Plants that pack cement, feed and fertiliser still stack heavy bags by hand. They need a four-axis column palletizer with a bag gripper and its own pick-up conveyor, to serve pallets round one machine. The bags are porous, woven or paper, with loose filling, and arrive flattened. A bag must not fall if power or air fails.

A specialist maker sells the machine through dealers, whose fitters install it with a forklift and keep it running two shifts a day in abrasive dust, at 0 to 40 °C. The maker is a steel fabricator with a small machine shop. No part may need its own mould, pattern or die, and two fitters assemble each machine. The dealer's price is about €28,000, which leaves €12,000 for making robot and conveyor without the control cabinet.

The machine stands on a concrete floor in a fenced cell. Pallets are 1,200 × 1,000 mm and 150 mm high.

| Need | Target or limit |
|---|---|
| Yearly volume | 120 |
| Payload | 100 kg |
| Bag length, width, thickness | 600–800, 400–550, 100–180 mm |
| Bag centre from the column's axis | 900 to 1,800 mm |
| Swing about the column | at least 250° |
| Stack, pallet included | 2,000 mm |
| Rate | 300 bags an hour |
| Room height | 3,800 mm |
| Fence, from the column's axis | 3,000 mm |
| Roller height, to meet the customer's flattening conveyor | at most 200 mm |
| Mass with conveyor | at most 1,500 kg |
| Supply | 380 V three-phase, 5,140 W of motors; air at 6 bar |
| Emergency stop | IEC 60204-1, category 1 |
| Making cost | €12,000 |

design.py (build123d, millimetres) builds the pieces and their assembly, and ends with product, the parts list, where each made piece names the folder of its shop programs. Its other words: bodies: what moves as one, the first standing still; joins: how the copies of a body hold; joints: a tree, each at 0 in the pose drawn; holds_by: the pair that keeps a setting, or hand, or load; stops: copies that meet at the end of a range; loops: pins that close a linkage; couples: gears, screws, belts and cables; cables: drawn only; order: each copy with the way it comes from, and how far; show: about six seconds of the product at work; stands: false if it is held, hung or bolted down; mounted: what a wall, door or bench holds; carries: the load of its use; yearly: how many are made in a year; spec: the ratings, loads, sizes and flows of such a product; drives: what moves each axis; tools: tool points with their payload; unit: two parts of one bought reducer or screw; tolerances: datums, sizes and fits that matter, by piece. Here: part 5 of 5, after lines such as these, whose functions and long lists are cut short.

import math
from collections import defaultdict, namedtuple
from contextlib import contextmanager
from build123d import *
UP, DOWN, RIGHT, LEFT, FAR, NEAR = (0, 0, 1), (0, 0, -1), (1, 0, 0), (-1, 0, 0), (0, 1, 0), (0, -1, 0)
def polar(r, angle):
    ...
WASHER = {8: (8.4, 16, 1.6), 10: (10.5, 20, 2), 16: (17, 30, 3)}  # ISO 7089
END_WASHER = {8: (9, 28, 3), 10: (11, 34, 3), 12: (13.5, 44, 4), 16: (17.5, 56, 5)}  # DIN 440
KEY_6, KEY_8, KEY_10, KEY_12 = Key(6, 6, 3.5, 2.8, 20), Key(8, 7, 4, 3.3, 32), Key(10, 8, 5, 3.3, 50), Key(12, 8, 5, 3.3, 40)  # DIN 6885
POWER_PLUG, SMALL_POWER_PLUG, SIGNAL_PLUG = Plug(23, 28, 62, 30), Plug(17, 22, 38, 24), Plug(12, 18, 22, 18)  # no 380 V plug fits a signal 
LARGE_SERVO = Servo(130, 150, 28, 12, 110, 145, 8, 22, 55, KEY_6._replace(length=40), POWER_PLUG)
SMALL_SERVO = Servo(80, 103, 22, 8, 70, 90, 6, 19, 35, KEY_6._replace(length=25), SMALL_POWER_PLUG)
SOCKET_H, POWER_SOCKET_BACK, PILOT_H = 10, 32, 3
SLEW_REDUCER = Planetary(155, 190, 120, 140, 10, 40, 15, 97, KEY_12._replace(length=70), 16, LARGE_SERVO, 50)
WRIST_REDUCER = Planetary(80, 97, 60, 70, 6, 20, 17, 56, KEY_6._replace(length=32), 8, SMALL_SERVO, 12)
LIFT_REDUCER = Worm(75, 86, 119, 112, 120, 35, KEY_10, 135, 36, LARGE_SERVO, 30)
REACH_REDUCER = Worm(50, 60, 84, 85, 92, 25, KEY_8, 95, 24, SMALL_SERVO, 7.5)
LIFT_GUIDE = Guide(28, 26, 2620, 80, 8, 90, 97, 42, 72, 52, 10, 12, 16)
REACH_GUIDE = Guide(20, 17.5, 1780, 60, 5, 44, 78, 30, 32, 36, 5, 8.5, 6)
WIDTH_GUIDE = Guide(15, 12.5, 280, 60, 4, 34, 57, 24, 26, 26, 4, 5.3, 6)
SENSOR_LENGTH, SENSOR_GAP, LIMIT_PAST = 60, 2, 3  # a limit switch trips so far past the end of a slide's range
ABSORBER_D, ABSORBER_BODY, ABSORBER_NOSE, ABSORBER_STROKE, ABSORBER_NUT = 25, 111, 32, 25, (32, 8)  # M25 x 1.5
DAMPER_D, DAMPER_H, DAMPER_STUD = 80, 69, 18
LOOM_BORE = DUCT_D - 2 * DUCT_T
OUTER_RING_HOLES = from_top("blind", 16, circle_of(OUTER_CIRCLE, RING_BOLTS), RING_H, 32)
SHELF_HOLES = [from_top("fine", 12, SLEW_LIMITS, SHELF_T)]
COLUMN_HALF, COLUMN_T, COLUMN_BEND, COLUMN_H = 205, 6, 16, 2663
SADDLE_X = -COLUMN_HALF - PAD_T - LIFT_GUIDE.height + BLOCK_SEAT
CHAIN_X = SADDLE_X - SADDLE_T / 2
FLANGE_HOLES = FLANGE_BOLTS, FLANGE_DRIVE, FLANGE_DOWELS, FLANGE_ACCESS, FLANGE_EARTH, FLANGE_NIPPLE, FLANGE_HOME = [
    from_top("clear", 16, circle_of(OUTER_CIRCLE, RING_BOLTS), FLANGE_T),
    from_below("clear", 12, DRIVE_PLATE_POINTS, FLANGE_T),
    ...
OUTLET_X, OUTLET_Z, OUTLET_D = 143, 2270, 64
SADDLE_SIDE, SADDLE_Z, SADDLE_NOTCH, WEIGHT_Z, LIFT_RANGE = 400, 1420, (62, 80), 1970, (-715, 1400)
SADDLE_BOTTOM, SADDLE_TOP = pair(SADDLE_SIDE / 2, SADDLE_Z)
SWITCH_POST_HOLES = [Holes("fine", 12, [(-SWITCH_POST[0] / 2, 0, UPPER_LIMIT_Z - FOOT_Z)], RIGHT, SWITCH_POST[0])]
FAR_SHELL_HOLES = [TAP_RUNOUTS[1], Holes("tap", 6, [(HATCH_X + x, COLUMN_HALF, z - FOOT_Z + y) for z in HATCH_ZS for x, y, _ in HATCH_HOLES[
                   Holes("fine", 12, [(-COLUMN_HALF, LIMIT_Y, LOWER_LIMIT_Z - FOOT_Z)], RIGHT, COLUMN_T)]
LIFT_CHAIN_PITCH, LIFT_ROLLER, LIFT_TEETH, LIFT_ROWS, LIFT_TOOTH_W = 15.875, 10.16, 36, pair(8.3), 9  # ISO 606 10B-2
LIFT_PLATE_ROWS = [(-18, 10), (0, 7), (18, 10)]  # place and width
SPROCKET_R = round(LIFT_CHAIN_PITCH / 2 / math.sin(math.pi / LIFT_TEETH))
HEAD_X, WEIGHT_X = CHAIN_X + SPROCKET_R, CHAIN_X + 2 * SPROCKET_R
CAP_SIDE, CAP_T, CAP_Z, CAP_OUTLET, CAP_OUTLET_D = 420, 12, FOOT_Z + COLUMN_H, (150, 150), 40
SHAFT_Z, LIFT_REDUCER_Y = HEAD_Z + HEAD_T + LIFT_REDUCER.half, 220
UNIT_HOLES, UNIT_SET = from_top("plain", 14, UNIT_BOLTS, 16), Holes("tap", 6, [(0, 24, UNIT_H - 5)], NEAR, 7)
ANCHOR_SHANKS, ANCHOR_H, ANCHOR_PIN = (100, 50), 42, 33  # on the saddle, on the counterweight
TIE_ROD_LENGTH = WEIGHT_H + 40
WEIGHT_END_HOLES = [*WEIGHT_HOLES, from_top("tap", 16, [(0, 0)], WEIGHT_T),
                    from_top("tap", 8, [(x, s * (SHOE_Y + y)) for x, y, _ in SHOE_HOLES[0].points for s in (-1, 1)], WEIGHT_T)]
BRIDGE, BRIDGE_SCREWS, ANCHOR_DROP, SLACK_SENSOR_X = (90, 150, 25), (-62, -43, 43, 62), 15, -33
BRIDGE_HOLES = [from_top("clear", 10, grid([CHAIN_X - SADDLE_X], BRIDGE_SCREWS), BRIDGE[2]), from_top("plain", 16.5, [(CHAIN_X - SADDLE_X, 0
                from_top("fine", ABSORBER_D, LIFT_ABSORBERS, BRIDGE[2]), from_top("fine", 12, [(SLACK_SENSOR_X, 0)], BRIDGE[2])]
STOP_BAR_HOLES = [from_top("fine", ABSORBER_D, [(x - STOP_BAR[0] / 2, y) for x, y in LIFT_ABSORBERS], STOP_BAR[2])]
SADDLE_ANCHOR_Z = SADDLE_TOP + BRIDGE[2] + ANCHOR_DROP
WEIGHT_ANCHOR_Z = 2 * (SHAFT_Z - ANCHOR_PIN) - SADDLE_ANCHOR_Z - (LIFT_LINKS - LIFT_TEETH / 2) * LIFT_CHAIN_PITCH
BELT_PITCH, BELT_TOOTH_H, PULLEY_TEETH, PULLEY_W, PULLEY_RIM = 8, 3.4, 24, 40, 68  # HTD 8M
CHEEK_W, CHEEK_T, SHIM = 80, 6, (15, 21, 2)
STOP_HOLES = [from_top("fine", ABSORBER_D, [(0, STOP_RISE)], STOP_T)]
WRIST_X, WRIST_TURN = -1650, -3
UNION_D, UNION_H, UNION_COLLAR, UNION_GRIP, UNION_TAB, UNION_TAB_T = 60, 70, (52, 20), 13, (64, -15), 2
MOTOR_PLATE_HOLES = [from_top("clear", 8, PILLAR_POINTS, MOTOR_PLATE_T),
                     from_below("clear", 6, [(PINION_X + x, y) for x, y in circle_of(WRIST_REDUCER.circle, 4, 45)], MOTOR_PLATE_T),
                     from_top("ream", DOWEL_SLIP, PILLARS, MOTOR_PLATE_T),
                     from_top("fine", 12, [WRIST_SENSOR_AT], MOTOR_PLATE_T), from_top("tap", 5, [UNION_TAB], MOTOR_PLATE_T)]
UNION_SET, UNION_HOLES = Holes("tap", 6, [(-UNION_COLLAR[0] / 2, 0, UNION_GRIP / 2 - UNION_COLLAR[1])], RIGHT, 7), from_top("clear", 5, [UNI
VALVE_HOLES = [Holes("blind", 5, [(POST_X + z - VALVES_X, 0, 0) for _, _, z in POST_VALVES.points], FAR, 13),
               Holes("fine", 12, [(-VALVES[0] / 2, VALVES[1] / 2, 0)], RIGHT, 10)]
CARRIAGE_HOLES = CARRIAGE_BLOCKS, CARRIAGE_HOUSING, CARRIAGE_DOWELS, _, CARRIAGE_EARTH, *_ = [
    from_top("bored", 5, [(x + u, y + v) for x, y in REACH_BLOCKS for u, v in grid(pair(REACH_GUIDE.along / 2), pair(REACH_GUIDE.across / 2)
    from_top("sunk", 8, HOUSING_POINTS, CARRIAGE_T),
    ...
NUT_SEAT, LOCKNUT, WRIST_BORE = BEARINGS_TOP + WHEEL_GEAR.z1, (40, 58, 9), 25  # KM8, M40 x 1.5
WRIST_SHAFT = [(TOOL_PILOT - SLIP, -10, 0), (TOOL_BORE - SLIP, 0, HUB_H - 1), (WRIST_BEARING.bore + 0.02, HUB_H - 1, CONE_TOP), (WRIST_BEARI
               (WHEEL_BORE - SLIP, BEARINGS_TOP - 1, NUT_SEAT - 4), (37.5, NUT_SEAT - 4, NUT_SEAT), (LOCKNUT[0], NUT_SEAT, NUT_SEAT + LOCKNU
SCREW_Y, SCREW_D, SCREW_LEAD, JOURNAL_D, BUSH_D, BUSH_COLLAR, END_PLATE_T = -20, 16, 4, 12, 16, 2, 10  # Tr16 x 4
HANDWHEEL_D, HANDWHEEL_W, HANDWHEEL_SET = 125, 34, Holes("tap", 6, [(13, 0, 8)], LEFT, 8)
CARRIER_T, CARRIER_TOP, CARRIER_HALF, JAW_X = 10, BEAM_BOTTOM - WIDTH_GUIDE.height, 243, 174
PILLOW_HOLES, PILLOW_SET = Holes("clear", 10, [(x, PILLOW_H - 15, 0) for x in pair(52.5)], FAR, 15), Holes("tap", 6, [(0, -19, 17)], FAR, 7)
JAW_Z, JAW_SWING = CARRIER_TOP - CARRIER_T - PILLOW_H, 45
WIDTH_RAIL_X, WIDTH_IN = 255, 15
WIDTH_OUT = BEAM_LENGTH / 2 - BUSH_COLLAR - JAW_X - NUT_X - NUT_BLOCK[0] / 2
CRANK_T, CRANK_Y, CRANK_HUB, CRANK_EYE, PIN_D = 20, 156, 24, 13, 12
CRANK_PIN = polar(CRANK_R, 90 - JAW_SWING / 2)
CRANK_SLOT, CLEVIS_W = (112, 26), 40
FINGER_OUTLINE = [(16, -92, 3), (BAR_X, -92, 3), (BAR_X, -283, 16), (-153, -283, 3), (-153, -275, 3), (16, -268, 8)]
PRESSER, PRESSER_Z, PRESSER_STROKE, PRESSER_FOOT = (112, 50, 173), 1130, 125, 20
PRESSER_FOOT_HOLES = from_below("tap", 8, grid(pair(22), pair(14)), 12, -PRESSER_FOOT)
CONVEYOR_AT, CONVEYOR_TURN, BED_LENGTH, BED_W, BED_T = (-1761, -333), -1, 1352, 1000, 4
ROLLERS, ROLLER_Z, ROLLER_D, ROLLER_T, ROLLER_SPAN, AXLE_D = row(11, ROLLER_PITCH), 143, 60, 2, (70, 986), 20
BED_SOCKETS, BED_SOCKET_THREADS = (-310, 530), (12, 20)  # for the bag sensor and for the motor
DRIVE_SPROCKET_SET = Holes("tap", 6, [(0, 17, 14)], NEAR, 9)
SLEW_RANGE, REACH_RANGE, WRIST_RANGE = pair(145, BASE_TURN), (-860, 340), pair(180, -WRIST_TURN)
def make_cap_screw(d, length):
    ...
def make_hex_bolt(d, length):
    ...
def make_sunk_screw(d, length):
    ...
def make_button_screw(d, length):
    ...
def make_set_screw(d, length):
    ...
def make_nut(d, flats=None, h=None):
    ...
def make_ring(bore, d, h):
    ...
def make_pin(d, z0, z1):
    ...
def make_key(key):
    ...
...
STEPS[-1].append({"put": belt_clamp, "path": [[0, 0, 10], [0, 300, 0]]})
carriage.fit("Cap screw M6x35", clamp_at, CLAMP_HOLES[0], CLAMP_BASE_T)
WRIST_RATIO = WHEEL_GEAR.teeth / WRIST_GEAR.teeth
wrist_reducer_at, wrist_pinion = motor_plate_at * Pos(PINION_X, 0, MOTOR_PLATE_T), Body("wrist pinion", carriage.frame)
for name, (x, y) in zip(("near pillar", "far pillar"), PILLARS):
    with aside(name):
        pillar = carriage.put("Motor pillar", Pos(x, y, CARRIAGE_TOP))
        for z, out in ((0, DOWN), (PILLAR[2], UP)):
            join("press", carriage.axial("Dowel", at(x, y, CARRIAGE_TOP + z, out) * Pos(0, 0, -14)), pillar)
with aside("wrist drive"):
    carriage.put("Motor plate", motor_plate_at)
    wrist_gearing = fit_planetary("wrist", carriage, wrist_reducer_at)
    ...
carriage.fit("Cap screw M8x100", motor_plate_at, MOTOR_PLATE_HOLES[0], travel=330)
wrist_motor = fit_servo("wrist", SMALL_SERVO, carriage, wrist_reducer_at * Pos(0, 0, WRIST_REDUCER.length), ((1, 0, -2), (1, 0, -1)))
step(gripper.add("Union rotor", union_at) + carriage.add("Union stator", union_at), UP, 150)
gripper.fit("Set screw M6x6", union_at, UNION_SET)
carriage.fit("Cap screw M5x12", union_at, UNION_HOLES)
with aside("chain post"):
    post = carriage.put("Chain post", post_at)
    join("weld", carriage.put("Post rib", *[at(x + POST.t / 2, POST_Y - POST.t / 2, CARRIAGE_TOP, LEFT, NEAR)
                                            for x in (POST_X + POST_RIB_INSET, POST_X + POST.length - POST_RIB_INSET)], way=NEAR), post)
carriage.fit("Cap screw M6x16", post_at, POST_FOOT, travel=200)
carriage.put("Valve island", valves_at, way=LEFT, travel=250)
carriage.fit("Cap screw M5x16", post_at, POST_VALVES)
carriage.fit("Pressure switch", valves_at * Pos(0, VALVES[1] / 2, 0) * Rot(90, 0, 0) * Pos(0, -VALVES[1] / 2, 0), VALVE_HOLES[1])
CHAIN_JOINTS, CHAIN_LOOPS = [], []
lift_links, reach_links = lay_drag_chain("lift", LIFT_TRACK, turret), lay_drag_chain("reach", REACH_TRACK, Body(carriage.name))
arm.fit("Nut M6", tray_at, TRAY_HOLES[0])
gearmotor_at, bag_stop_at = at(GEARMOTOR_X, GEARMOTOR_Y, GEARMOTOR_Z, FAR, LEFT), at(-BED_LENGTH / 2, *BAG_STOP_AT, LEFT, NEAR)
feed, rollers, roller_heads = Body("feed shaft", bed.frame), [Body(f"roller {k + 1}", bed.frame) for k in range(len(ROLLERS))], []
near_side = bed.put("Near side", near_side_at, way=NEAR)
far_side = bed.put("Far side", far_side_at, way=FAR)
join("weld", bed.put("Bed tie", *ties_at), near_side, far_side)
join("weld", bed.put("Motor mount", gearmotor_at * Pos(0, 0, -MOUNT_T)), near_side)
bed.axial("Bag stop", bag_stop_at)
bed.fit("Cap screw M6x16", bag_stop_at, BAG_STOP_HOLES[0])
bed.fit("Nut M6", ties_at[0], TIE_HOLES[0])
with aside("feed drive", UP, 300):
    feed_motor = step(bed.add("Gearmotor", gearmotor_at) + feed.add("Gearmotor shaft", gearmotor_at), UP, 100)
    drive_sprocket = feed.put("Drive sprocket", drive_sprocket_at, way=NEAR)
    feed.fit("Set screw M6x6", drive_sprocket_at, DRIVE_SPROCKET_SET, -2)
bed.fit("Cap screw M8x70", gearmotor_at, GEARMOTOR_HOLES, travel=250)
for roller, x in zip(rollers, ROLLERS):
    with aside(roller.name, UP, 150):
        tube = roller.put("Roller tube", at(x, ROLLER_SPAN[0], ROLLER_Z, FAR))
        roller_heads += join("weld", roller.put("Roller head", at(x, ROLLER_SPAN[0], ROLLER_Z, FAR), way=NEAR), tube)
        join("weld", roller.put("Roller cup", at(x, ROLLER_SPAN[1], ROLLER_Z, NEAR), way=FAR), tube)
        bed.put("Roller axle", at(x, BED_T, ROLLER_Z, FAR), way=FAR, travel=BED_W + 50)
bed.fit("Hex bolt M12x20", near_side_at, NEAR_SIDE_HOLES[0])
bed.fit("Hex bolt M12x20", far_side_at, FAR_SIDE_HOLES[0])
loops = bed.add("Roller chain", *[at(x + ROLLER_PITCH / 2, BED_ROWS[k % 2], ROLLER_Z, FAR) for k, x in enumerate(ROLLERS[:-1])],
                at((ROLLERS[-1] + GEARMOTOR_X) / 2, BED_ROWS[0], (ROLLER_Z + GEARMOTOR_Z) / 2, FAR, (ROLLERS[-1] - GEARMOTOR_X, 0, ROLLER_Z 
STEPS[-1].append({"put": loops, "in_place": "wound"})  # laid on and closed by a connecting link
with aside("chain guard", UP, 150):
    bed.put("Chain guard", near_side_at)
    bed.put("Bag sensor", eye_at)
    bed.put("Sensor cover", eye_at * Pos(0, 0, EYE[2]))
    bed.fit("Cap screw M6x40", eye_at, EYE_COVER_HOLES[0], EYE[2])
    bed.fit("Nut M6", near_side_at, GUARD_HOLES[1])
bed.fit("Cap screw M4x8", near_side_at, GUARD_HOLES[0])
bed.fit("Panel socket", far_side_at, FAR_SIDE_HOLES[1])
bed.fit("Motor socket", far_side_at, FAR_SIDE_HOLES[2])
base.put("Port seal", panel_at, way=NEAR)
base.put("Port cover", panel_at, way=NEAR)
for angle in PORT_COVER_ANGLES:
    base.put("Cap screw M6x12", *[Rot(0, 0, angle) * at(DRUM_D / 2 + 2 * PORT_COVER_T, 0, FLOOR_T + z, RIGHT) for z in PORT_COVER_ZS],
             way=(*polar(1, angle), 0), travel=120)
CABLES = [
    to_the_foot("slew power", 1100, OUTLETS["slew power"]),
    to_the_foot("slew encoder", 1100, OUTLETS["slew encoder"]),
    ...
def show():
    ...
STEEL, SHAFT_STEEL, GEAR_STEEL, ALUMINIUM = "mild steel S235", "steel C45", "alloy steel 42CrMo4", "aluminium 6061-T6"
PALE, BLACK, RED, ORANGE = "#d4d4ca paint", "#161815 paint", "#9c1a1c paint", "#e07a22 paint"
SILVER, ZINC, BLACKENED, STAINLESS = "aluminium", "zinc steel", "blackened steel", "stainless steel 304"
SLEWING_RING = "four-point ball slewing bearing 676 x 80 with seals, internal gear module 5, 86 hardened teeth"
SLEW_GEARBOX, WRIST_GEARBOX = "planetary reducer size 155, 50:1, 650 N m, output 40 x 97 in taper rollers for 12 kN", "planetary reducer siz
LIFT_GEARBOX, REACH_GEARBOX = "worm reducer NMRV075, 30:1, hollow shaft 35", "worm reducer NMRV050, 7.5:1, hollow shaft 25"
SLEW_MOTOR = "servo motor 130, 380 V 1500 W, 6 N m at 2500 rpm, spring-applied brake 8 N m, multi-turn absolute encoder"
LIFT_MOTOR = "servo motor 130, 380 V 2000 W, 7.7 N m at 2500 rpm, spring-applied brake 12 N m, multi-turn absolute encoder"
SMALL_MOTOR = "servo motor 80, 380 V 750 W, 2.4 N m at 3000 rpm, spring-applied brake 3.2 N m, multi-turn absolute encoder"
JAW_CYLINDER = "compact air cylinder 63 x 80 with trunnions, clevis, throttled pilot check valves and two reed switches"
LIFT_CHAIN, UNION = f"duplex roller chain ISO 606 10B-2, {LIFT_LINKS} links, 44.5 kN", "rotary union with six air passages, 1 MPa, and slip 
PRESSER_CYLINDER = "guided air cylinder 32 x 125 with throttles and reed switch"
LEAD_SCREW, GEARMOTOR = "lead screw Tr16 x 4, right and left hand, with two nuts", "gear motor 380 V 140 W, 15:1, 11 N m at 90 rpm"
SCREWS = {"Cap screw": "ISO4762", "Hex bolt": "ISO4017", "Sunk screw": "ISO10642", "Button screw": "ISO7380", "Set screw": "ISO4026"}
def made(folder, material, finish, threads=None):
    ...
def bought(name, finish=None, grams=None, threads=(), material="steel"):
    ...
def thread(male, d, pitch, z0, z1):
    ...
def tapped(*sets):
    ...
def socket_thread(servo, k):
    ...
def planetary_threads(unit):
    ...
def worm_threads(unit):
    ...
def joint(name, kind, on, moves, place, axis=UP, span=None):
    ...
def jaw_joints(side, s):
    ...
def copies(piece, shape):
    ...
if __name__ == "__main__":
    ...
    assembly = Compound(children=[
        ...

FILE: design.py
        *copies("Union rotor", make_union_rotor()),  # Union rotor
        *copies("Pressure switch", make_pressure_switch()),  # Pressure switch
        *copies("Proximity switch", make_proximity_switch()),  # Proximity switch
        *copies("Base connector", make_base_connector()),  # Base connector
        *copies("Air coupling", make_air_coupling()),  # Air coupling
        *copies("Panel socket", make_panel_socket(BED_SOCKET_THREADS[0], SIGNAL_PLUG)),  # Panel socket
        *copies("Motor socket", make_panel_socket(BED_SOCKET_THREADS[1], POWER_PLUG)),  # Motor socket
        *copies("Bag sensor", make_bag_sensor()),  # Bag sensor
        *copies("Gearmotor", make_gearmotor()),  # Gearmotor
        *copies("Gearmotor shaft", make_gearmotor_shaft()),  # Gearmotor shaft
        *copies("Drive sprocket", make_drive_sprocket()),  # Drive sprocket
        *copies("Roller chain", make_roller_chain()),  # Roller chain
        *copies("Roller head", make_roller_head()),  # Roller head
        *copies("Roller cup", make_roller_cup()),  # Roller cup
        *copies("Shock absorber", make_shock_absorber()),  # Shock absorber
        *copies("Absorber nut", make_nut(ABSORBER_D, *ABSORBER_NUT)),  # Absorber nut
        *copies("Slew damper", make_slew_damper()),  # Slew damper
        *copies("Grease nipple", make_grease_nipple()),  # Grease nipple
        *copies("Access plug", make_access_plug()),  # Access plug
        *copies("Ring plug", make_ring_plug()),  # Ring plug
        *copies("Loom clamp", make_loom_clamp()),  # Loom clamp
        *copies("Outlet grommet", make_grommet(OUTLET_D, COLUMN_T)),  # Outlet grommet
        *copies("Loom grommet", make_bore_grommet(LOOM_BORE)),  # Loom grommet
        *copies("Cap grommet", make_grommet(CAP_OUTLET_D, CAP_T)),  # Cap grommet
        *copies("Wrist grommet", make_bore_grommet(WRIST_BORE)),  # Wrist grommet
        *copies("Locknut", make_locknut()),  # Locknut
        *copies("Clevis pin", make_clevis_pin()),  # Clevis pin
        *copies("Slot nut M4", make_slot_nut(4)),  # Slot nut M4
        *copies("Slot nut M8", make_slot_nut(8)),  # Slot nut M8
        *copies("Key 6", make_square_ended_key(KEY_6)),  # Key 6
        *copies("Key 8", make_key(KEY_8)),  # Key 8
        *copies("Key 10", make_key(KEY_10)),  # Key 10
        *copies("Key 12", make_key(KEY_12)),  # Key 12
        *copies("End washer M8", make_ring(*END_WASHER[8])),  # End washer M8
        *copies("End washer M10", make_ring(*END_WASHER[10])),  # End washer M10
        *copies("End washer M12", make_ring(*END_WASHER[12])),  # End washer M12
        *copies("End washer M16", make_ring(*END_WASHER[16])),  # End washer M16
        *copies("Shim", make_ring(*SHIM)),  # Shim
        *copies("Washer M8", make_ring(*WASHER[8])),  # Washer M8
        *copies("Washer M10", make_ring(*WASHER[10])),  # Washer M10
        *copies("Washer M16", make_ring(*WASHER[16])),  # Washer M16
        *copies("Dowel", make_pin(10, 0, 24)),  # Dowel
        *copies("Tie rod", make_pin(16, -TIE_ROD_LENGTH, 0)),  # Tie rod
        *copies("Switch nut", make_nut(12, h=6)),  # Switch nut
        *copies("Nut M6", make_nut(6)),  # Nut M6
        *copies("Nut M8", make_nut(8)),  # Nut M8
        *copies("Nut M10", make_nut(10)),  # Nut M10
        *copies("Nut M12", make_nut(12)),  # Nut M12
        *copies("Nut M16", make_nut(16)),  # Nut M16
        *copies("Button screw M8x16", make_button_screw(8, 16)),  # Button screw M8x16

        *copies("Cap screw M4x8", make_cap_screw(4, 8)),  # Cap screw M4x8
        *copies("Cap screw M4x14", make_cap_screw(4, 14)),  # Cap screw M4x14
        *copies("Cap screw M4x16", make_cap_screw(4, 16)),  # Cap screw M4x16
        *copies("Cap screw M5x12", make_cap_screw(5, 12)),  # Cap screw M5x12
        *copies("Cap screw M5x16", make_cap_screw(5, 16)),  # Cap screw M5x16
        *copies("Cap screw M5x20", make_cap_screw(5, 20)),  # Cap screw M5x20
        *copies("Cap screw M6x8", make_cap_screw(6, 8)),  # Cap screw M6x8
        *copies("Cap screw M6x12", make_cap_screw(6, 12)),  # Cap screw M6x12
        *copies("Cap screw M6x16", make_cap_screw(6, 16)),  # Cap screw M6x16
        *copies("Cap screw M6x20", make_cap_screw(6, 20)),  # Cap screw M6x20
        *copies("Cap screw M6x25", make_cap_screw(6, 25)),  # Cap screw M6x25
        *copies("Cap screw M6x35", make_cap_screw(6, 35)),  # Cap screw M6x35
        *copies("Cap screw M6x40", make_cap_screw(6, 40)),  # Cap screw M6x40
        *copies("Cap screw M8x25", make_cap_screw(8, 25)),  # Cap screw M8x25
        *copies("Cap screw M8x30", make_cap_screw(8, 30)),  # Cap screw M8x30
        *copies("Cap screw M8x35", make_cap_screw(8, 35)),  # Cap screw M8x35
        *copies("Cap screw M8x50", make_cap_screw(8, 50)),  # Cap screw M8x50
        *copies("Cap screw M8x70", make_cap_screw(8, 70)),  # Cap screw M8x70
        *copies("Cap screw M8x100", make_cap_screw(8, 100)),  # Cap screw M8x100
        *copies("Cap screw M10x20", make_cap_screw(10, 20)),  # Cap screw M10x20
        *copies("Cap screw M10x30", make_cap_screw(10, 30)),  # Cap screw M10x30
        *copies("Cap screw M10x40", make_cap_screw(10, 40)),  # Cap screw M10x40
        *copies("Cap screw M12x30", make_cap_screw(12, 30)),  # Cap screw M12x30
        *copies("Cap screw M12x40", make_cap_screw(12, 40)),  # Cap screw M12x40
        *copies("Cap screw M16x70", make_cap_screw(16, 70)),  # Cap screw M16x70
        *copies("Hex bolt M8x16", make_hex_bolt(8, 16)),  # Hex bolt M8x16
        *copies("Hex bolt M10x20", make_hex_bolt(10, 20)),  # Hex bolt M10x20
        *copies("Hex bolt M10x30", make_hex_bolt(10, 30)),  # Hex bolt M10x30
        *copies("Hex bolt M10x35", make_hex_bolt(10, 35)),  # Hex bolt M10x35
        *copies("Hex bolt M12x20", make_hex_bolt(12, 20)),  # Hex bolt M12x20
        *copies("Hex bolt M12x25", make_hex_bolt(12, 25)),  # Hex bolt M12x25
        *copies("Hex bolt M12x35", make_hex_bolt(12, 35)),  # Hex bolt M12x35
        *copies("Hex bolt M16x35", make_hex_bolt(16, 35)),  # Hex bolt M16x35
        *copies("Hex bolt M16x50", make_hex_bolt(16, 50)),  # Hex bolt M16x50
        *copies("Set screw M6x6", make_set_screw(6, 6)),  # Set screw M6x6
        *copies("Set screw M6x10", make_set_screw(6, 10)),  # Set screw M6x10
        *copies("Sunk screw M8x25", make_sunk_screw(8, 25)),  # Sunk screw M8x25
        *copies("Sunk screw M8x35", make_sunk_screw(8, 35)),  # Sunk screw M8x35
    ])

product = {
    "name": "Four-axis column palletizer with bag gripper and pick-up conveyor",
    "yearly": 120,
    "pieces": {
        "Floor plate": made("floor_plate", STEEL, BLACK),
        "Drum": made("drum", STEEL, BLACK),
        "Rib": made("rib", STEEL, BLACK),
        "Home post": made("home_post", STEEL, BLACK),
        "Stop post": made("stop_post", STEEL, BLACK),
        "Stop shelf": made("stop_shelf", STEEL, BLACK, tapped(*SHELF_HOLES)),
        "Top ring": made("top_ring", STEEL, BLACK),
        "Connector box": made("connector_box", STEEL, BLACK),
        "Connector box lid": made("connector_box_lid", STEEL, BLACK),
        "Port seal": made("port_seal", "rubber NBR", "black rubber"),
        "Port cover": made("port_cover", STEEL, BLACK),
        "Foot flange": made("foot_flange", STEEL, PALE, tapped(*FLANGE_HOLES)),
        "Slew dog": made("slew_dog", STEEL, PALE),
        "Switch post": made("switch_post", STEEL, PALE, tapped(*SWITCH_POST_HOLES)),
        "Slew drive plate": made("slew_drive_plate", STEEL, BLACKENED),
        "Near shell": made("near_shell", STEEL, PALE),
        "Far shell": made("far_shell", STEEL, PALE, tapped(*FAR_SHELL_HOLES)),
        "Guide bar": made("guide_bar", STEEL, PALE),
        "Corner brace": made("corner_brace", STEEL, PALE),
        "Rail pad": made("rail_pad", STEEL, PALE),
        "Lifting lug": made("lifting_lug", STEEL, PALE),
        "Cable duct": made("cable_duct", STEEL, PALE),
        "Column cap": made("column_cap", STEEL, PALE),
        "Slew pinion": made("slew_pinion", GEAR_STEEL, BLACKENED),
        "Hatch cover": made("hatch_cover", STEEL, PALE),
        "Chain hanger": made("chain_hanger", STEEL, PALE),
        "Saddle": made("saddle", STEEL, PALE),
        "Saddle ear": made("saddle_ear", STEEL, PALE),
        "Stop bar": made("stop_bar", STEEL, PALE, tapped(*STOP_BAR_HOLES)),
        "Anchor bridge": made("anchor_bridge", STEEL, ZINC, tapped(*BRIDGE_HOLES)),
        "Weight end plate": made("weight_end_plate", STEEL, BLACK, tapped(*WEIGHT_END_HOLES)),
        "Weight plate": made("weight_plate", STEEL, BLACK),
        "Guide shoe": made("guide_shoe", "acetal (POM)", "white plastic"),
        "Head plate": made("head_plate", STEEL, PALE),
        "Head upright": made("head_upright", STEEL, PALE),
        "Head gusset": made("head_gusset", STEEL, PALE),
        "Head shaft": made("head_shaft", SHAFT_STEEL, BLACKENED),
        "Root plate": made("root_plate", STEEL, PALE),
        "Arm tube": made("arm_tube", STEEL, PALE),
        "Arm pad": made("arm_pad", STEEL, PALE),
        "Root deck": made("root_deck", STEEL, PALE),
        "Root sole": made("root_sole", STEEL, PALE),
        "Tip deck": made("tip_deck", STEEL, PALE),
        "Tip plate": made("tip_plate", STEEL, PALE),
        "Idler cheek": made("idler_cheek", STEEL, PALE),
        "Stop lug": made("stop_lug", STEEL, PALE, tapped(*STOP_HOLES)),
        "Jack lug": made("jack_lug", STEEL, PALE),
        "Cable tray": made("cable_tray", STEEL, PALE),
        "Idler": made("idler", SHAFT_STEEL, BLACKENED),
        "Idler axle": made("idler_axle", SHAFT_STEEL, BLACKENED),
        "Reducer seat": made("reducer_seat", ALUMINIUM, SILVER),
        "Pulley shaft": made("pulley_shaft", SHAFT_STEEL, BLACKENED),
        "Wrist housing": made("wrist_housing", SHAFT_STEEL, BLACKENED),
        "Carriage plate": made("carriage_plate", STEEL, PALE, tapped(*CARRIAGE_HOLES)),
        "Clamp base": made("clamp_base", ALUMINIUM, SILVER),
        "Belt clamp": made("belt_clamp", ALUMINIUM, SILVER),
        "Top plate": made("top_plate", ALUMINIUM, "black paint"),
        "Gripper beam": made("gripper_beam", "aluminium 6063-T6", SILVER),
        "Nut block": made("nut_block", ALUMINIUM, SILVER),
        "Jaw carrier": made("jaw_carrier", ALUMINIUM, SILVER),
        "Trunnion cheek": made("trunnion_cheek", STEEL, ZINC),
        "Jaw shaft": made("jaw_shaft", SHAFT_STEEL, BLACKENED),
        "Jaw crank": made("jaw_crank", SHAFT_STEEL, BLACKENED),
        "Jaw lever": made("jaw_lever", "structural steel S355", RED),
        "Finger bar": made("finger_bar", ALUMINIUM, SILVER),
        "Finger": made("finger", STEEL, BLACK),
        "Lock tab": made("lock_tab", STEEL, ZINC),
        "End plate": made("end_plate", ALUMINIUM, "black paint"),
        "Presser pan": made("presser_pan", "aluminium 5052-H32", "white paint"),
        "Presser pad": made("presser_pad", "rubber NBR", "white rubber"),
        "Wrist shaft": made("wrist_shaft", SHAFT_STEEL, BLACKENED, [thread(True, LOCKNUT[0], 1.5, *WRIST_SHAFT[-1][1:])]),
        "Tool flange": made("tool_flange", SHAFT_STEEL, BLACKENED),
        "Wrist wheel": made("wrist_wheel", SHAFT_STEEL, BLACKENED),
        "Motor pillar": made("motor_pillar", ALUMINIUM, SILVER),
        "Motor plate": made("motor_plate", ALUMINIUM, SILVER, tapped(*MOTOR_PLATE_HOLES)),
        "Wrist pinion": made("wrist_pinion", GEAR_STEEL, BLACKENED),
        "Chain post": made("chain_post", STEEL, PALE),
        "Post rib": made("post_rib", STEEL, PALE),
        "Near side": made("near_side", STEEL, PALE),
        "Far side": made("far_side", STEEL, PALE),
        "Bed tie": made("bed_tie", STEEL, PALE),
        "Motor mount": made("motor_mount", STEEL, PALE),
        "Roller tube": made("roller_tube", STAINLESS, STAINLESS),
        "Roller axle": made("roller_axle", STEEL, ZINC),
        "Chain guard": made("chain_guard", STEEL, ORANGE),
        "Sensor cover": made("sensor_cover", ALUMINIUM, SILVER),
        "Bag stop": made("bag_stop", STEEL, PALE),
        "Slewing inner ring": bought(SLEWING_RING, "steel", 47000),
        "Slewing balls": bought(SLEWING_RING, "steel", 3200),
        "Slewing outer ring": bought(SLEWING_RING, "steel", 52000, tapped(OUTER_RING_HOLES)),
        "Slew reducer case": bought(SLEW_GEARBOX, SILVER, 12500, planetary_threads(SLEW_REDUCER)),
        "Slew reducer output": bought(SLEW_GEARBOX, "steel", 4600, tapped(output_end(SLEW_REDUCER))),
        "Slew reducer sun": bought(SLEW_GEARBOX, "steel", 400),
        "Slew servo stator": bought(SLEW_MOTOR, "black paint", 6800, socket_thread(LARGE_SERVO, 0)),
        "Slew servo rotor": bought(SLEW_MOTOR, "steel", 2600),
        "Slew servo encoder": bought(SLEW_MOTOR, "black paint", 400, socket_thread(LARGE_SERVO, 1)),
        "Lift reducer case": bought(LIFT_GEARBOX, SILVER, 4700, worm_threads(LIFT_REDUCER)),
        "Lift reducer wheel": bought(LIFT_GEARBOX, BLACKENED, 3200),
        "Lift reducer worm": bought(LIFT_GEARBOX, "steel", 1100),
        "Lift servo stator": bought(LIFT_MOTOR, "black paint", 7600, socket_thread(LARGE_SERVO, 0)),
        "Lift servo rotor": bought(LIFT_MOTOR, "steel", 2800),
        "Lift servo encoder": bought(LIFT_MOTOR, "black paint", 400, socket_thread(LARGE_SERVO, 1)),
        "Reach reducer case": bought(REACH_GEARBOX, SILVER, 1900, worm_threads(REACH_REDUCER)),
        "Reach reducer wheel": bought(REACH_GEARBOX, BLACKENED, 1200),
        "Reach reducer worm": bought(REACH_GEARBOX, "steel", 400),
        "Wrist reducer case": bought(WRIST_GEARBOX, SILVER, 1700, planetary_threads(WRIST_REDUCER)),
        "Wrist reducer output": bought(WRIST_GEARBOX, "steel", 650, tapped(output_end(WRIST_REDUCER))),
        "Wrist reducer sun": bought(WRIST_GEARBOX, "steel", 150),
        "Small servo stator": bought(SMALL_MOTOR, SILVER, 1900, socket_thread(SMALL_SERVO, 0)),
        "Small servo rotor": bought(SMALL_MOTOR, "steel", 750),
        "Small servo encoder": bought(SMALL_MOTOR, "black paint", 150, socket_thread(SMALL_SERVO, 1)),
        "Power plug": bought("angled power plug M23, 6 poles, 630 V 28 A", "black paint", 130, [thread(False, POWER_PLUG.thread, 1, 0, SOCKET_H)]),
        "Small power plug": bought("angled power plug M17, 6 poles, 630 V 14 A", "black paint", 60, [thread(False, SMALL_POWER_PLUG.thread, 1, 0, SOCKET_H)]),
        "Signal plug": bought("angled signal plug M12, A-coded, 8 poles, shielded, 30 V 2 A", "black paint", 25, [thread(False, SIGNAL_PLUG.thread, 1, 0, SOCKET_H)]),
        "Lift rail": bought("profile rail HGR30 x 2620", "steel", 11700),
        "Lift block": bought("linear guide block HGW30CC with wipers", "steel", 1090, tapped(block_holes(LIFT_GUIDE))),
        "Reach rail": bought("profile rail HGR20 x 1780", BLACKENED, 4050),
        "Reach block": bought("linear guide block HGH20CA with wipers", BLACKENED, 300, tapped(block_holes(REACH_GUIDE))),
        "Width rail": bought("profile rail EGR15U x 280", "steel", 345),
        "Width block": bought("linear guide block EGH15CA with wipers", BLACKENED, 150, tapped(block_holes(WIDTH_GUIDE))),
        "Flange unit": bought("flange bearing unit UCF207", "dark grey paint", 1000),
        "Flange insert": bought("flange bearing unit UCF207", "steel", 480, tapped(UNIT_SET)),
        "Pillow block": bought("pillow block bearing UCP205", "dark grey paint", 600),
        "Pillow insert": bought("pillow block bearing UCP205", "steel", 200, tapped(PILLOW_SET)),
        "Idler bearing inner": bought("ball bearing 6202-2RS", "steel", 20),
        "Idler bearing outer": bought("ball bearing 6202-2RS", "steel", 25),
        "Wrist bearing cone": bought("taper roller bearing 32009 X", "steel", 210),
        "Wrist bearing cup": bought("taper roller bearing 32009 X", "steel", 130),
        "Wrist seal": bought("radial shaft seal 58 x 75 x 8", "black rubber", 20, material="rubber NBR"),
        "Lift sprocket": bought("duplex sprocket 10B-2, 36 hardened teeth, bore 35 with keyway", "steel", 5200),
        "Saddle anchor": bought("chain anchor bolt M16 x 100 with pin for 10B-2", BLACKENED, 320, [thread(True, 16, 2, 0, -ANCHOR_SHANKS[0])]),
        "Weight anchor": bought("chain anchor bolt M16 x 50 with pin for 10B-2", BLACKENED, 245, [thread(True, 16, 2, 0, -ANCHOR_SHANKS[1])]),
        "Lift chain outer end": bought(LIFT_CHAIN, BLACKENED, 35),
        "Lift chain inner end": bought(LIFT_CHAIN, BLACKENED, 35),
        "Belt pulley": bought("timing pulley HTD 24-8M-30, bore 25 with keyway", "steel", 650),
        "Toothed belt": bought("toothed belt HTD 3896-8M-30, polyurethane with steel cords", "#b9b7ab plastic", 780, material="TPU"),
        "Lead screw": bought(LEAD_SCREW, "steel", 1700),
        "Lead nut": bought(LEAD_SCREW, "bronze", 100, material="phosphor bronze"),
        "Screw bush": bought("flanged sintered bush 12 x 16 x 12", "bronze", 10, material="sintered bronze"),
        "Handwheel": bought("disc handwheel 125, bore 12", "black paint", 260, tapped(HANDWHEEL_SET), "aluminium"),
        "Lock knob": bought("star knob with steel bush M8", "black plastic", 25, [thread(False, 8, 1.25, 0, 17)]),
        "T-bolt": bought("T-slot bolt M8 x 24 with square neck, slot 8", ZINC, 24, [thread(True, 8, 1.25, 8, 24)]),
        "Earth lug": bought("ring cable lug M6 for 6 mm2", "copper", 3, material="copper"),
        "Drag chain link": bought("drag chain link 25 x 57", "black plastic", 45, material="PA6-GF30"),
        "Drag chain pin end": bought("drag chain end link 25 x 57 with pins and tie comb", "black plastic", 50, material="PA6-GF30"),
        "Drag chain eye end": bought("drag chain end link 25 x 57 with eyes and tie comb", "black plastic", 50, material="PA6-GF30"),
        "Jaw cylinder": bought(JAW_CYLINDER, "dark grey paint", 1300, material="aluminium"),
        "Jaw piston": bought(JAW_CYLINDER, "steel", 600),
        "Presser cylinder": bought(PRESSER_CYLINDER, "grey paint", 1900, material="aluminium"),
        "Presser slide": bought(PRESSER_CYLINDER, "steel", 1200, tapped(PRESSER_FOOT_HOLES)),
        "Valve island": bought("valve island with non-return inlet, three bistable 5/2 valves 24 V 2 W and twelve inputs", "dark grey paint", 650, tapped(*VALVE_HOLES), "aluminium"),
        "Union stator": bought(UNION, "#1f6fb0 paint", 420, material="aluminium"),
        "Union rotor": bought(UNION, "steel", 480, [thread(False, LOCKNUT[0], 1.5, -UNION_COLLAR[1], UNION_GRIP - UNION_COLLAR[1]), *tapped(UNION_SET)]),
        "Pressure switch": bought("pressure switch 1 MPa 24 V", "black plastic", 90, [thread(True, 12, 1, 0, -8)]),
        "Proximity switch": bought("inductive proximity switch M12 x 1, 24 V PNP, 4 mm", "nickel", 30, [thread(True, 12, 1, 2, SENSOR_LENGTH - 3)]),
        "Base connector": bought("heavy-duty connector 48 B with hood, 500 V 40 A and signal inserts", "dark grey paint", 1300, material="aluminium"),
        "Air coupling": bought("bulkhead air coupling for 10 mm hose", "nickel", 45, [thread(True, 12, 1, 0, -14)]),
        "Panel socket": bought("sensor panel socket M12, A-coded, 4 poles, 30 V 4 A", "nickel", 20, [thread(True, 12, 1, 0, -10)]),
        "Motor socket": bought("power panel socket M23, 3 poles and earth, 630 V 28 A", "nickel", 60, [thread(True, 20, 1.5, 0, -10)]),
        "Bag sensor": bought("photoelectric sensor 24 V PNP", "grey paint", 150, material="aluminium"),
        "Gearmotor": bought(GEARMOTOR, "dark grey paint", 4500, material="aluminium"),
        "Gearmotor shaft": bought(GEARMOTOR, "steel", 400),
        "Drive sprocket": bought("sprocket 06B, 18 hardened teeth, bore 18 with keyway", "steel", 180, tapped(DRIVE_SPROCKET_SET)),
        "Roller chain": bought("roller chain 06B, 44 links", BLACKENED, 170),
        "Roller head": bought("weld-in roller head for 60 x 2 tube with two sprockets 06B, 18 teeth", STAINLESS, 620, material=STAINLESS),
        "Roller cup": bought("weld-in roller end cup for 60 x 2 tube", STAINLESS, 300, material=STAINLESS),
        "Shock absorber": bought("hydraulic shock absorber M25 x 1.5, stroke 25, 136 J", BLACKENED, 310,  # the reach brings 118 J to one, the lift 170 J to two
                                 [thread(True, ABSORBER_D, 1.5, ABSORBER_NOSE, ABSORBER_NOSE + ABSORBER_BODY)]),
        "Absorber nut": bought("lock nut M25 x 1.5", BLACKENED, 25, [thread(False, ABSORBER_D, 1.5, 0, ABSORBER_NUT[1])]),
        "Slew damper": bought("profile damper 80 x 69 with screw M12, stroke 32, 840 J", "black plastic", 200, [thread(True, 12, 1.75, 0, -DAMPER_STUD)], "TPE"),  # the slew brings 770 J
        "Grease nipple": bought("grease nipple DIN 71412 A M6", ZINC, 3, [thread(True, 6, 1, 0, -5.5)]),
        "Access plug": bought("push-in plug for a 32 hole", "#d4d4ca plastic", 4, material="TPE"),
        "Ring plug": bought("push-in plug for a 6.6 hole", "black plastic", 0.5, material="TPE"),
        "Loom clamp": bought("split rubber cable clamp for a 70 bore, 16 leads", "black rubber", 90, material="rubber EPDM"),
        "Outlet grommet": bought("grommet 64 x 6", "black rubber", 15, material="rubber EPDM"),
        "Loom grommet": bought("push-in grommet for a 70 bore", "black rubber", 5, material="rubber EPDM"),
        "Cap grommet": bought("grommet 40 x 12", "black rubber", 12, material="rubber EPDM"),
        "Wrist grommet": bought("push-in grommet for a 25 bore", "black rubber", 2, material="rubber EPDM"),
        "Locknut": bought("self-locking shaft nut M40 x 1.5, size of KM8", "steel", 85, [thread(False, LOCKNUT[0], 1.5, 0, LOCKNUT[2])]),
        "Clevis pin": bought("shoulder screw ISO 7379 12 x 40, M10", BLACKENED, 50, [thread(True, 10, 1.5, -CLEVIS_W, -CLEVIS_W - 16)]),
        "Slot nut M4": bought("slot nut 8, M4", ZINC, 15, [thread(False, 4, 0.7, -6, 3)]),
        "Slot nut M8": bought("slot nut 8, M8", ZINC, 13, [thread(False, 8, 1.25, -6, 3)]),
        "Key 6": bought("parallel key DIN 6885 B 6 x 6 x 20", "steel", 5),
        "Key 8": bought("parallel key DIN 6885 A 8 x 7 x 32", "steel", 13),
        "Key 10": bought("parallel key DIN 6885 A 10 x 8 x 50", "steel", 30),
        "Key 12": bought("parallel key DIN 6885 A 12 x 8 x 40", "steel", 28),
        "End washer M8": bought("large washer DIN 440 9 x 28 x 3", BLACKENED, 13),
        "End washer M10": bought("large washer DIN 440 11 x 34 x 3", BLACKENED, 19),
        "End washer M12": bought("large washer DIN 440 13.5 x 44 x 4", BLACKENED, 43),
        "End washer M16": bought("large washer DIN 440 17.5 x 56 x 5", BLACKENED, 87),
        "Shim": bought("shim washer DIN 988 15 x 21 x 2", "steel", 3),
        "Washer M8": bought("ISO7089 M8"),
        "Washer M10": bought("ISO7089 M10"),
        "Washer M16": bought("ISO7089 M16"),
        "Dowel": bought("ISO2338 10x24"),
        "Tie rod": bought(f"ROD M16x{TIE_ROD_LENGTH}"),
        "Switch nut": bought("ISO4035 M12x1"),
        "Nut M6": bought("ISO4032 M6"),
        "Nut M8": bought("ISO4032 M8"),
        "Nut M10": bought("ISO4032 M10"),
        "Nut M12": bought("ISO4032 M12"),
        "Nut M16": bought("ISO4032 M16"),
        **{piece: bought(f"{SCREWS[kind]} {size}") for piece in PLACES for kind, _, size in [piece.rpartition(" ")] if kind in SCREWS},
    },
    "bodies": dict(BODIES),
    "joins": JOINS,
    # The robot works in a fenced cell, so belt, gears and chain are open; its controller keeps the gripper off column, pedestal and conveyor.
    "joints": [
        joint("slew", "hinge", base.name, turret.name, flange_at, UP, SLEW_RANGE),
        joint("lift", "slide", turret.name, arm.name, Pos(SADDLE_X, 0, SADDLE_Z), UP, LIFT_RANGE),
        joint("reach", "slide", arm.name, carriage.name, carriage.frame * carriage_at, LEFT, REACH_RANGE),
        joint("wrist", "hinge", carriage.name, gripper.name, carriage.frame * carriage_at, UP, WRIST_RANGE),
        joint("slew pinion", "hinge", turret.name, slew_pinion.name, slew_at),
        joint("slew rotor", "hinge", turret.name, "slew rotor", slew_at),
        joint("head shaft", "hinge", turret.name, head_shaft.name, head_shaft_at),
        joint("lift rotor", "hinge", turret.name, "lift rotor", lift_reducer_at * Pos(LIFT_REDUCER.centres, 0, 0)),
        joint("counterweight", "slide", turret.name, weight.name, weight.frame, DOWN, LIFT_RANGE),
        joint("slack chain", "slide", arm.name, anchor.name, anchor.frame * Pos(0, 0, SADDLE_TOP), DOWN, (0, ANCHOR_DROP)) | {"holds_by": "load"},  # the chain's pull keeps it up
        joint("pulley", "hinge", arm.name, pulley.name, pulley_shaft_at),
        joint("reach rotor", "hinge", arm.name, "reach rotor", reach_reducer_at * Pos(REACH_REDUCER.centres, 0, 0)),
        joint("idler", "hinge", arm.name, idler.name, idler_at),
        joint("wrist pinion", "hinge", carriage.name, wrist_pinion.name, carriage.frame * wrist_reducer_at),
        joint("wrist rotor", "hinge", carriage.name, "wrist rotor", carriage.frame * wrist_reducer_at),
        joint("handwheel", "hinge", gripper.name, lead_screw.name, gripper.frame * screw_at),
        joint("presser", "slide", gripper.name, presser.name, gripper.frame * presser_at, DOWN, (0, PRESSER_STROKE)),
        *[j for side, s in SIDES.items() for j in jaw_joints(side, s)],
        joint("feed", "hinge", base.name, feed.name, bed.frame * gearmotor_at),
        *[joint(roller.name, "hinge", base.name, roller.name, bed.frame * Pos(x, BED_W / 2, ROLLER_Z), FAR) for roller, x in zip(rollers, ROLLERS)],
        *CHAIN_JOINTS,
    ],
    "stops": [{"joint": "right width", "at": -WIDTH_IN, "between": nuts["right"] + spindle},
              {"joint": "right width", "at": WIDTH_OUT, "between": nuts["right"] + bushes["right"]},
              {"joint": "slack chain", "at": 0, "between": anchor_washer + bridge},
              {"joint": "slack chain", "at": ANCHOR_DROP, "between": saddle_anchor + bridge}],
    "loops": [*[{"between": [f"{side} piston", f"{side} jaw"], "at": numbers(point_of(gripper.frame, (s * (JAW_X - CRANK_PIN[0]), CRANK_Y, JAW_Z + CRANK_PIN[1]))),
                 "axis": numbers(way_of(gripper.frame, FAR))} for side, s in SIDES.items()], *CHAIN_LOOPS],

    "couples": [
        {"follows": "slew pinion", "drive": "slew", "ratio": -SLEW_RATIO, "between": slew_gear + inner_ring},
        {"follows": "slew rotor", "drive": "slew pinion", "ratio": SLEW_REDUCER.ratio, "between": slew_gearing, "unit": True},
        {"follows": "head shaft", "drive": "lift", "ratio": 360 / (LIFT_TEETH * LIFT_CHAIN_PITCH), "cable": True},
        {"follows": "counterweight", "drive": "lift", "ratio": 1, "cable": True},
        {"follows": "lift rotor", "drive": "head shaft", "ratio": LIFT_REDUCER.ratio, "between": lift_gearing, "unit": True},
        {"follows": "pulley", "drive": "reach", "ratio": 360 / (PULLEY_TEETH * BELT_PITCH), "between": belt_pulley + belt_clamp, "belt": belt[0]},
        {"follows": "idler", "drive": "pulley", "between": wheel + belt_pulley, "belt": belt[0]},
        {"follows": "reach rotor", "drive": "pulley", "ratio": REACH_REDUCER.ratio, "between": reach_gearing, "unit": True},
        {"follows": "wrist pinion", "drive": "wrist", "ratio": -WRIST_RATIO, "between": wrist_gear + wrist_wheel},
        {"follows": "wrist rotor", "drive": "wrist pinion", "ratio": WRIST_REDUCER.ratio, "between": wrist_gearing, "unit": True},
        {"follows": "handwheel", "drive": "right width", "ratio": -360 / SCREW_LEAD, "between": spindle + nuts["right"], "unit": True},
        {"follows": "left width", "drive": "handwheel", "ratio": -SCREW_LEAD / 360, "between": nuts["left"] + spindle, "unit": True},
        *[{"follows": roller.name, "drive": driver, "between": [head, driving], "belt": loop}
          for roller, driver, head, driving, loop in zip(rollers, [*(r.name for r in rollers[1:]), "feed"], roller_heads, roller_heads[1:] + drive_sprocket, loops)][::-1],
    ],
    "drives": [
        {"joint": "slew", "by": slew_motor, "rated": 1000, "peak": 1900, "speed": 70, "brake": True},  # 6 N m x 50 x 86/21 x 0.9
        {"joint": "lift", "by": lift_motor, "rated": 1950, "peak": 4500, "speed": 600, "brake": True},  # 7.7 N m x 30 x 0.78 at 91 mm
        {"joint": "reach", "by": reach_motor, "rated": 500, "peak": 1400, "speed": 1000, "brake": True},  # 2.4 N m x 7.5 x 0.87 at 30.6 mm
        {"joint": "wrist", "by": wrist_motor, "rated": 100, "peak": 280, "speed": 180, "brake": True},  # 2.4 N m x 12 x 4 x 0.9
        *[{"joint": f"{side} jaw", "by": jaws[side], "rated": 150, "peak": 168, "speed": 180} for side in SIDES],  # 1,750 N on the rod side at 96.6 mm
        {"joint": "presser", "by": presser_drive, "rated": 430, "peak": 480, "speed": 300},
        {"joint": "feed", "by": feed_motor, "rated": 11, "peak": 18, "speed": 540},
    ],
    "tools": [{"on": top_plate[0], "at": [WRIST_X, 0, JAW_Z + FINGER_OUTLINE[-1][1]], "payload_kg": 100}],
    "carries": [{"on": [f"Finger-{k + 1}" for k in range(len(PLACES["Finger"]))], "newtons": 981}],
    "cables": [*[{"d": d, "finish": BLACKENED, "through": [
        [arm.name, [CHAIN_X, y, SADDLE_ANCHOR_Z + ANCHOR_PIN + LIFT_CHAIN_PITCH], UP],
        *[[(head_shaft if a == 90 else turret).name, [HEAD_X - x, y, SHAFT_Z + z], numbers(Vector(z, 0, x).normalized())]
          for a in range(0, 181, 45) for x, z in [polar(SPROCKET_R, a)]],
        [weight.name, [WEIGHT_X, y, WEIGHT_ANCHOR_Z + ANCHOR_PIN + LIFT_CHAIN_PITCH], DOWN]]} for y, d in LIFT_PLATE_ROWS], *CABLES],
    # With the slewing ring bolted to the flange on trial, the drive plate is shifted on its bolts to 0.3 of backlash at the ring's high point.
    # Its dowel holes are then reamed tight through both pieces from below, and opened to the slip size in the plate; the two stay a pair
    "tolerances": {"together": [["Slew drive plate", "Foot flange"]]},
    "order": STEPS[0],
    "show": show(),
    "stands": False,
    "mounted": floor_plate + near_side + far_side,  # by eight M20 and four M12 floor anchors
    "spec": {"grams": 1340000,
             "volts": 380, "watts": 5140,
             "flows": [{"of": "air", "bar": 6, "bore": 7.5} | {end: numbers(point_of(PLACES["Air coupling"][0], (0, 0, z))) for end, z in (("in", 24), ("out", -12))}]},
}
